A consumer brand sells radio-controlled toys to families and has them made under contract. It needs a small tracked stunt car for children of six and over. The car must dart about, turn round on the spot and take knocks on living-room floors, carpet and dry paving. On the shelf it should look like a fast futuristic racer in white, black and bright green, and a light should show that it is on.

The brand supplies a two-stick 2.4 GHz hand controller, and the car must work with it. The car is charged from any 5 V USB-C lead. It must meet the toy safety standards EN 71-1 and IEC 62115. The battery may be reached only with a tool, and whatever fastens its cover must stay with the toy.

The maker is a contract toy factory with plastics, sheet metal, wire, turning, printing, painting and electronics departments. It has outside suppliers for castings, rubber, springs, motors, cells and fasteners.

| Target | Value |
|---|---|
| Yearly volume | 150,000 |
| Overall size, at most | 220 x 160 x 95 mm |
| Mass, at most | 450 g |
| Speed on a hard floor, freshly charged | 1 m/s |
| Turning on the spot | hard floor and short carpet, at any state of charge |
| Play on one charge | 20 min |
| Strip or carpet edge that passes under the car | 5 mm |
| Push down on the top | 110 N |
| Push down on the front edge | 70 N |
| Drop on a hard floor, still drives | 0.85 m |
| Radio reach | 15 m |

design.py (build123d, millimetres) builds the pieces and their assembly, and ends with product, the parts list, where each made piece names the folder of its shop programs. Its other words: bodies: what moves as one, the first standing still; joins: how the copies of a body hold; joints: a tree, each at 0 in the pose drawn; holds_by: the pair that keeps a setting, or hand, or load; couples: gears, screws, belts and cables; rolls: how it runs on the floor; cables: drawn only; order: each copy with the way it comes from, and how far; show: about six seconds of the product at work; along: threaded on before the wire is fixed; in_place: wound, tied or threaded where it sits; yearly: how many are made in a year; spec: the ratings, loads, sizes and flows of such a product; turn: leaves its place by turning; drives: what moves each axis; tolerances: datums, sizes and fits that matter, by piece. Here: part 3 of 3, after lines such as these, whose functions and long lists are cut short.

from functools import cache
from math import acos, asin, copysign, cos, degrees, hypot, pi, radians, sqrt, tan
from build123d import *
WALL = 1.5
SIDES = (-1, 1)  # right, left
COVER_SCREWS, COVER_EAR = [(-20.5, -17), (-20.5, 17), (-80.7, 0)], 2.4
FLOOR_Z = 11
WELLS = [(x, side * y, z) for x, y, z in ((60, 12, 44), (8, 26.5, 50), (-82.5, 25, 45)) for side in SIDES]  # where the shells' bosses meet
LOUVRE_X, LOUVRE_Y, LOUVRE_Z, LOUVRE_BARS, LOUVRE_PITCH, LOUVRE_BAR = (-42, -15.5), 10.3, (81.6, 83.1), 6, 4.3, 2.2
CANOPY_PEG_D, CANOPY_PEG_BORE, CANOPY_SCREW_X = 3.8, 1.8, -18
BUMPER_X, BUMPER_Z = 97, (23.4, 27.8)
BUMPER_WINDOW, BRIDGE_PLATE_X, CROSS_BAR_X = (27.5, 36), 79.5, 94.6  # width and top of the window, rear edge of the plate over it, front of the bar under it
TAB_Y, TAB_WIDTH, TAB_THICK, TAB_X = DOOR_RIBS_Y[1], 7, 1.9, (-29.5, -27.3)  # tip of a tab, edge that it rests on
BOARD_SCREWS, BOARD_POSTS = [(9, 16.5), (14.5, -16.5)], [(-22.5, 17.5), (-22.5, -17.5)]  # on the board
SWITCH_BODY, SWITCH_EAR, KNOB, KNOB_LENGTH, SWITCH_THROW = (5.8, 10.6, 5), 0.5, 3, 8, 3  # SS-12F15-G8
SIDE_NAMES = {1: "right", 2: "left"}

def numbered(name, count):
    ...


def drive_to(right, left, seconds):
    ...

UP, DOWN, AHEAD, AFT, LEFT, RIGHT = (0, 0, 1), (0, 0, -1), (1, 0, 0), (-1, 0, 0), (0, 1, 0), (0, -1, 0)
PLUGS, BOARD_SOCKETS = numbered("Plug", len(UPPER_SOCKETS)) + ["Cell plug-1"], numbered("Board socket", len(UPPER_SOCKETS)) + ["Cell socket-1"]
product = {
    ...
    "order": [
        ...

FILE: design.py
        {"group": "rear axle", "steps": [
            {"put": ["Axle rod-1"]},
            {"put": ["@right gears"], "from": RIGHT, "travel": 40},
            {"put": ["@left gears"], "from": LEFT, "travel": 40}]},
        {"group": "front axle", "steps": [
            {"put": ["Axle rod-2"]},
            {"put": ["Idler sleeve-1"], "from": RIGHT, "travel": 30},
            {"put": ["Idler sleeve-2"], "from": LEFT, "travel": 30}]},
        {"group": "board", "steps": [
            {"put": ["Receiver board-1"]},
            {"put": BOARD_SOCKETS[:-1] + ["Antenna wire-1"], "from": UP, "travel": 10},
            {"put": BOARD_SOCKETS[-1:], "from": DOWN, "travel": 10}]},
        {"group": "door", "steps": [
            {"put": ["Battery door-1"]},
            {"put": ["Foam pad-1"], "from": UP, "travel": 10}]},
        {"put": ["Lower shell-1"]},
        {"put": ["Power switch-1", "Switch knob-1"], "from": UP, "travel": 45},
        {"put": ["Charging socket-1"], "from": UP, "travel": 45},
        {"put": numbered("Ear screw", 4), "from": UP, "travel": 45},
        {"put": ["@right motor"], "from": UP, "travel": 35},
        {"put": ["@left motor"], "from": UP, "travel": 35},
        {"put": ["@rear axle"], "from": UP, "travel": 40},
        {"put": ["Gearbox cover-1"], "from": UP, "travel": 25},
        {"put": numbered("Cover screw", len(COVER_SCREWS)), "from": UP, "travel": 20},
        {"put": ["@front axle"], "from": UP, "travel": 35},
        {"put": ["@board"], "from": UP, "travel": 25},
        {"put": numbered("Board screw", len(BOARD_SCREWS)), "from": UP, "travel": 25},
        {"put": PLUGS[:-1], "from": UP, "travel": 20},
        {"put": ["Nozzle insert-1"], "from": UP, "travel": 25},
        {"put": ["Bumper-1"], "from": AHEAD, "travel": 40},
        {"put": ["@top"], "from": UP, "travel": 40},
        {"put": numbered("Shell screw", len(WELLS)) + ["Bumper screw-1"], "from": DOWN, "travel": 50},
        {"put": PLUGS[-1:], "from": DOWN, "travel": 25},
        {"put": ["Battery cell-1"], "from": DOWN, "travel": 25},
        {"put": ["@door"], "turn": {"at": [TAB_X[1], 0, FLOOR_Z + WALL], "axis": [0, 1, 0], "angle": 12}, "path": [[3, 0, -0.6], [0, 0, -20]]},
        {"put": ["Door screw-1"], "from": DOWN, "travel": 20},  # its thread cuts through the door once, and then stays behind it
        *[step for (n, hand), side in zip(SIDE_NAMES.items(), SIDES) for step in (
            {"put": [f"Inner drive half-{n}", f"Inner idler half-{n}"], "from": [0, side, 0], "travel": 30},
            {"put": [f"{hand.title()} side frame-1"], "from": [0, side, 0], "travel": 20},
            {"put": [f"{hand.title()} drive wheel-1", f"{hand.title()} idler wheel-1"], "from": [0, side, 0], "travel": 30},
            {"put": [f"Wheel screw-{n}", f"Wheel screw-{n + 2}"], "from": [0, side, 0], "travel": 25},
            {"put": [f"Track-{n}"], "in_place": "opened"})],  # it is endless, and is stretched by 3 % over the flanges
    ],
    "show": [{"move": {"power": SWITCH_THROW}, "seconds": 0.3}, {"light": True, "seconds": 0.3}, drive_to(2, 2, 2), drive_to(4, 0, 1.3), drive_to(2, 2, 1), drive_to(0, 0, 1.5)],
    "spec": {"grams": 340, "size": [194, 142, 85], "volts": 3.7, "watts": 4.5, "run_hours": 0.33, "use": "toy",
             "loads": [{"on": "Canopy-1", "newtons": 110, "way": DOWN, "at": [CANOPY_SCREW_X, 0, LOUVRE_Z[1]]}, {"on": "Bumper-1", "newtons": 70, "way": DOWN, "at": [CROSS_BAR_X - 1, 0, BUMPER_Z[1]]}]},
}
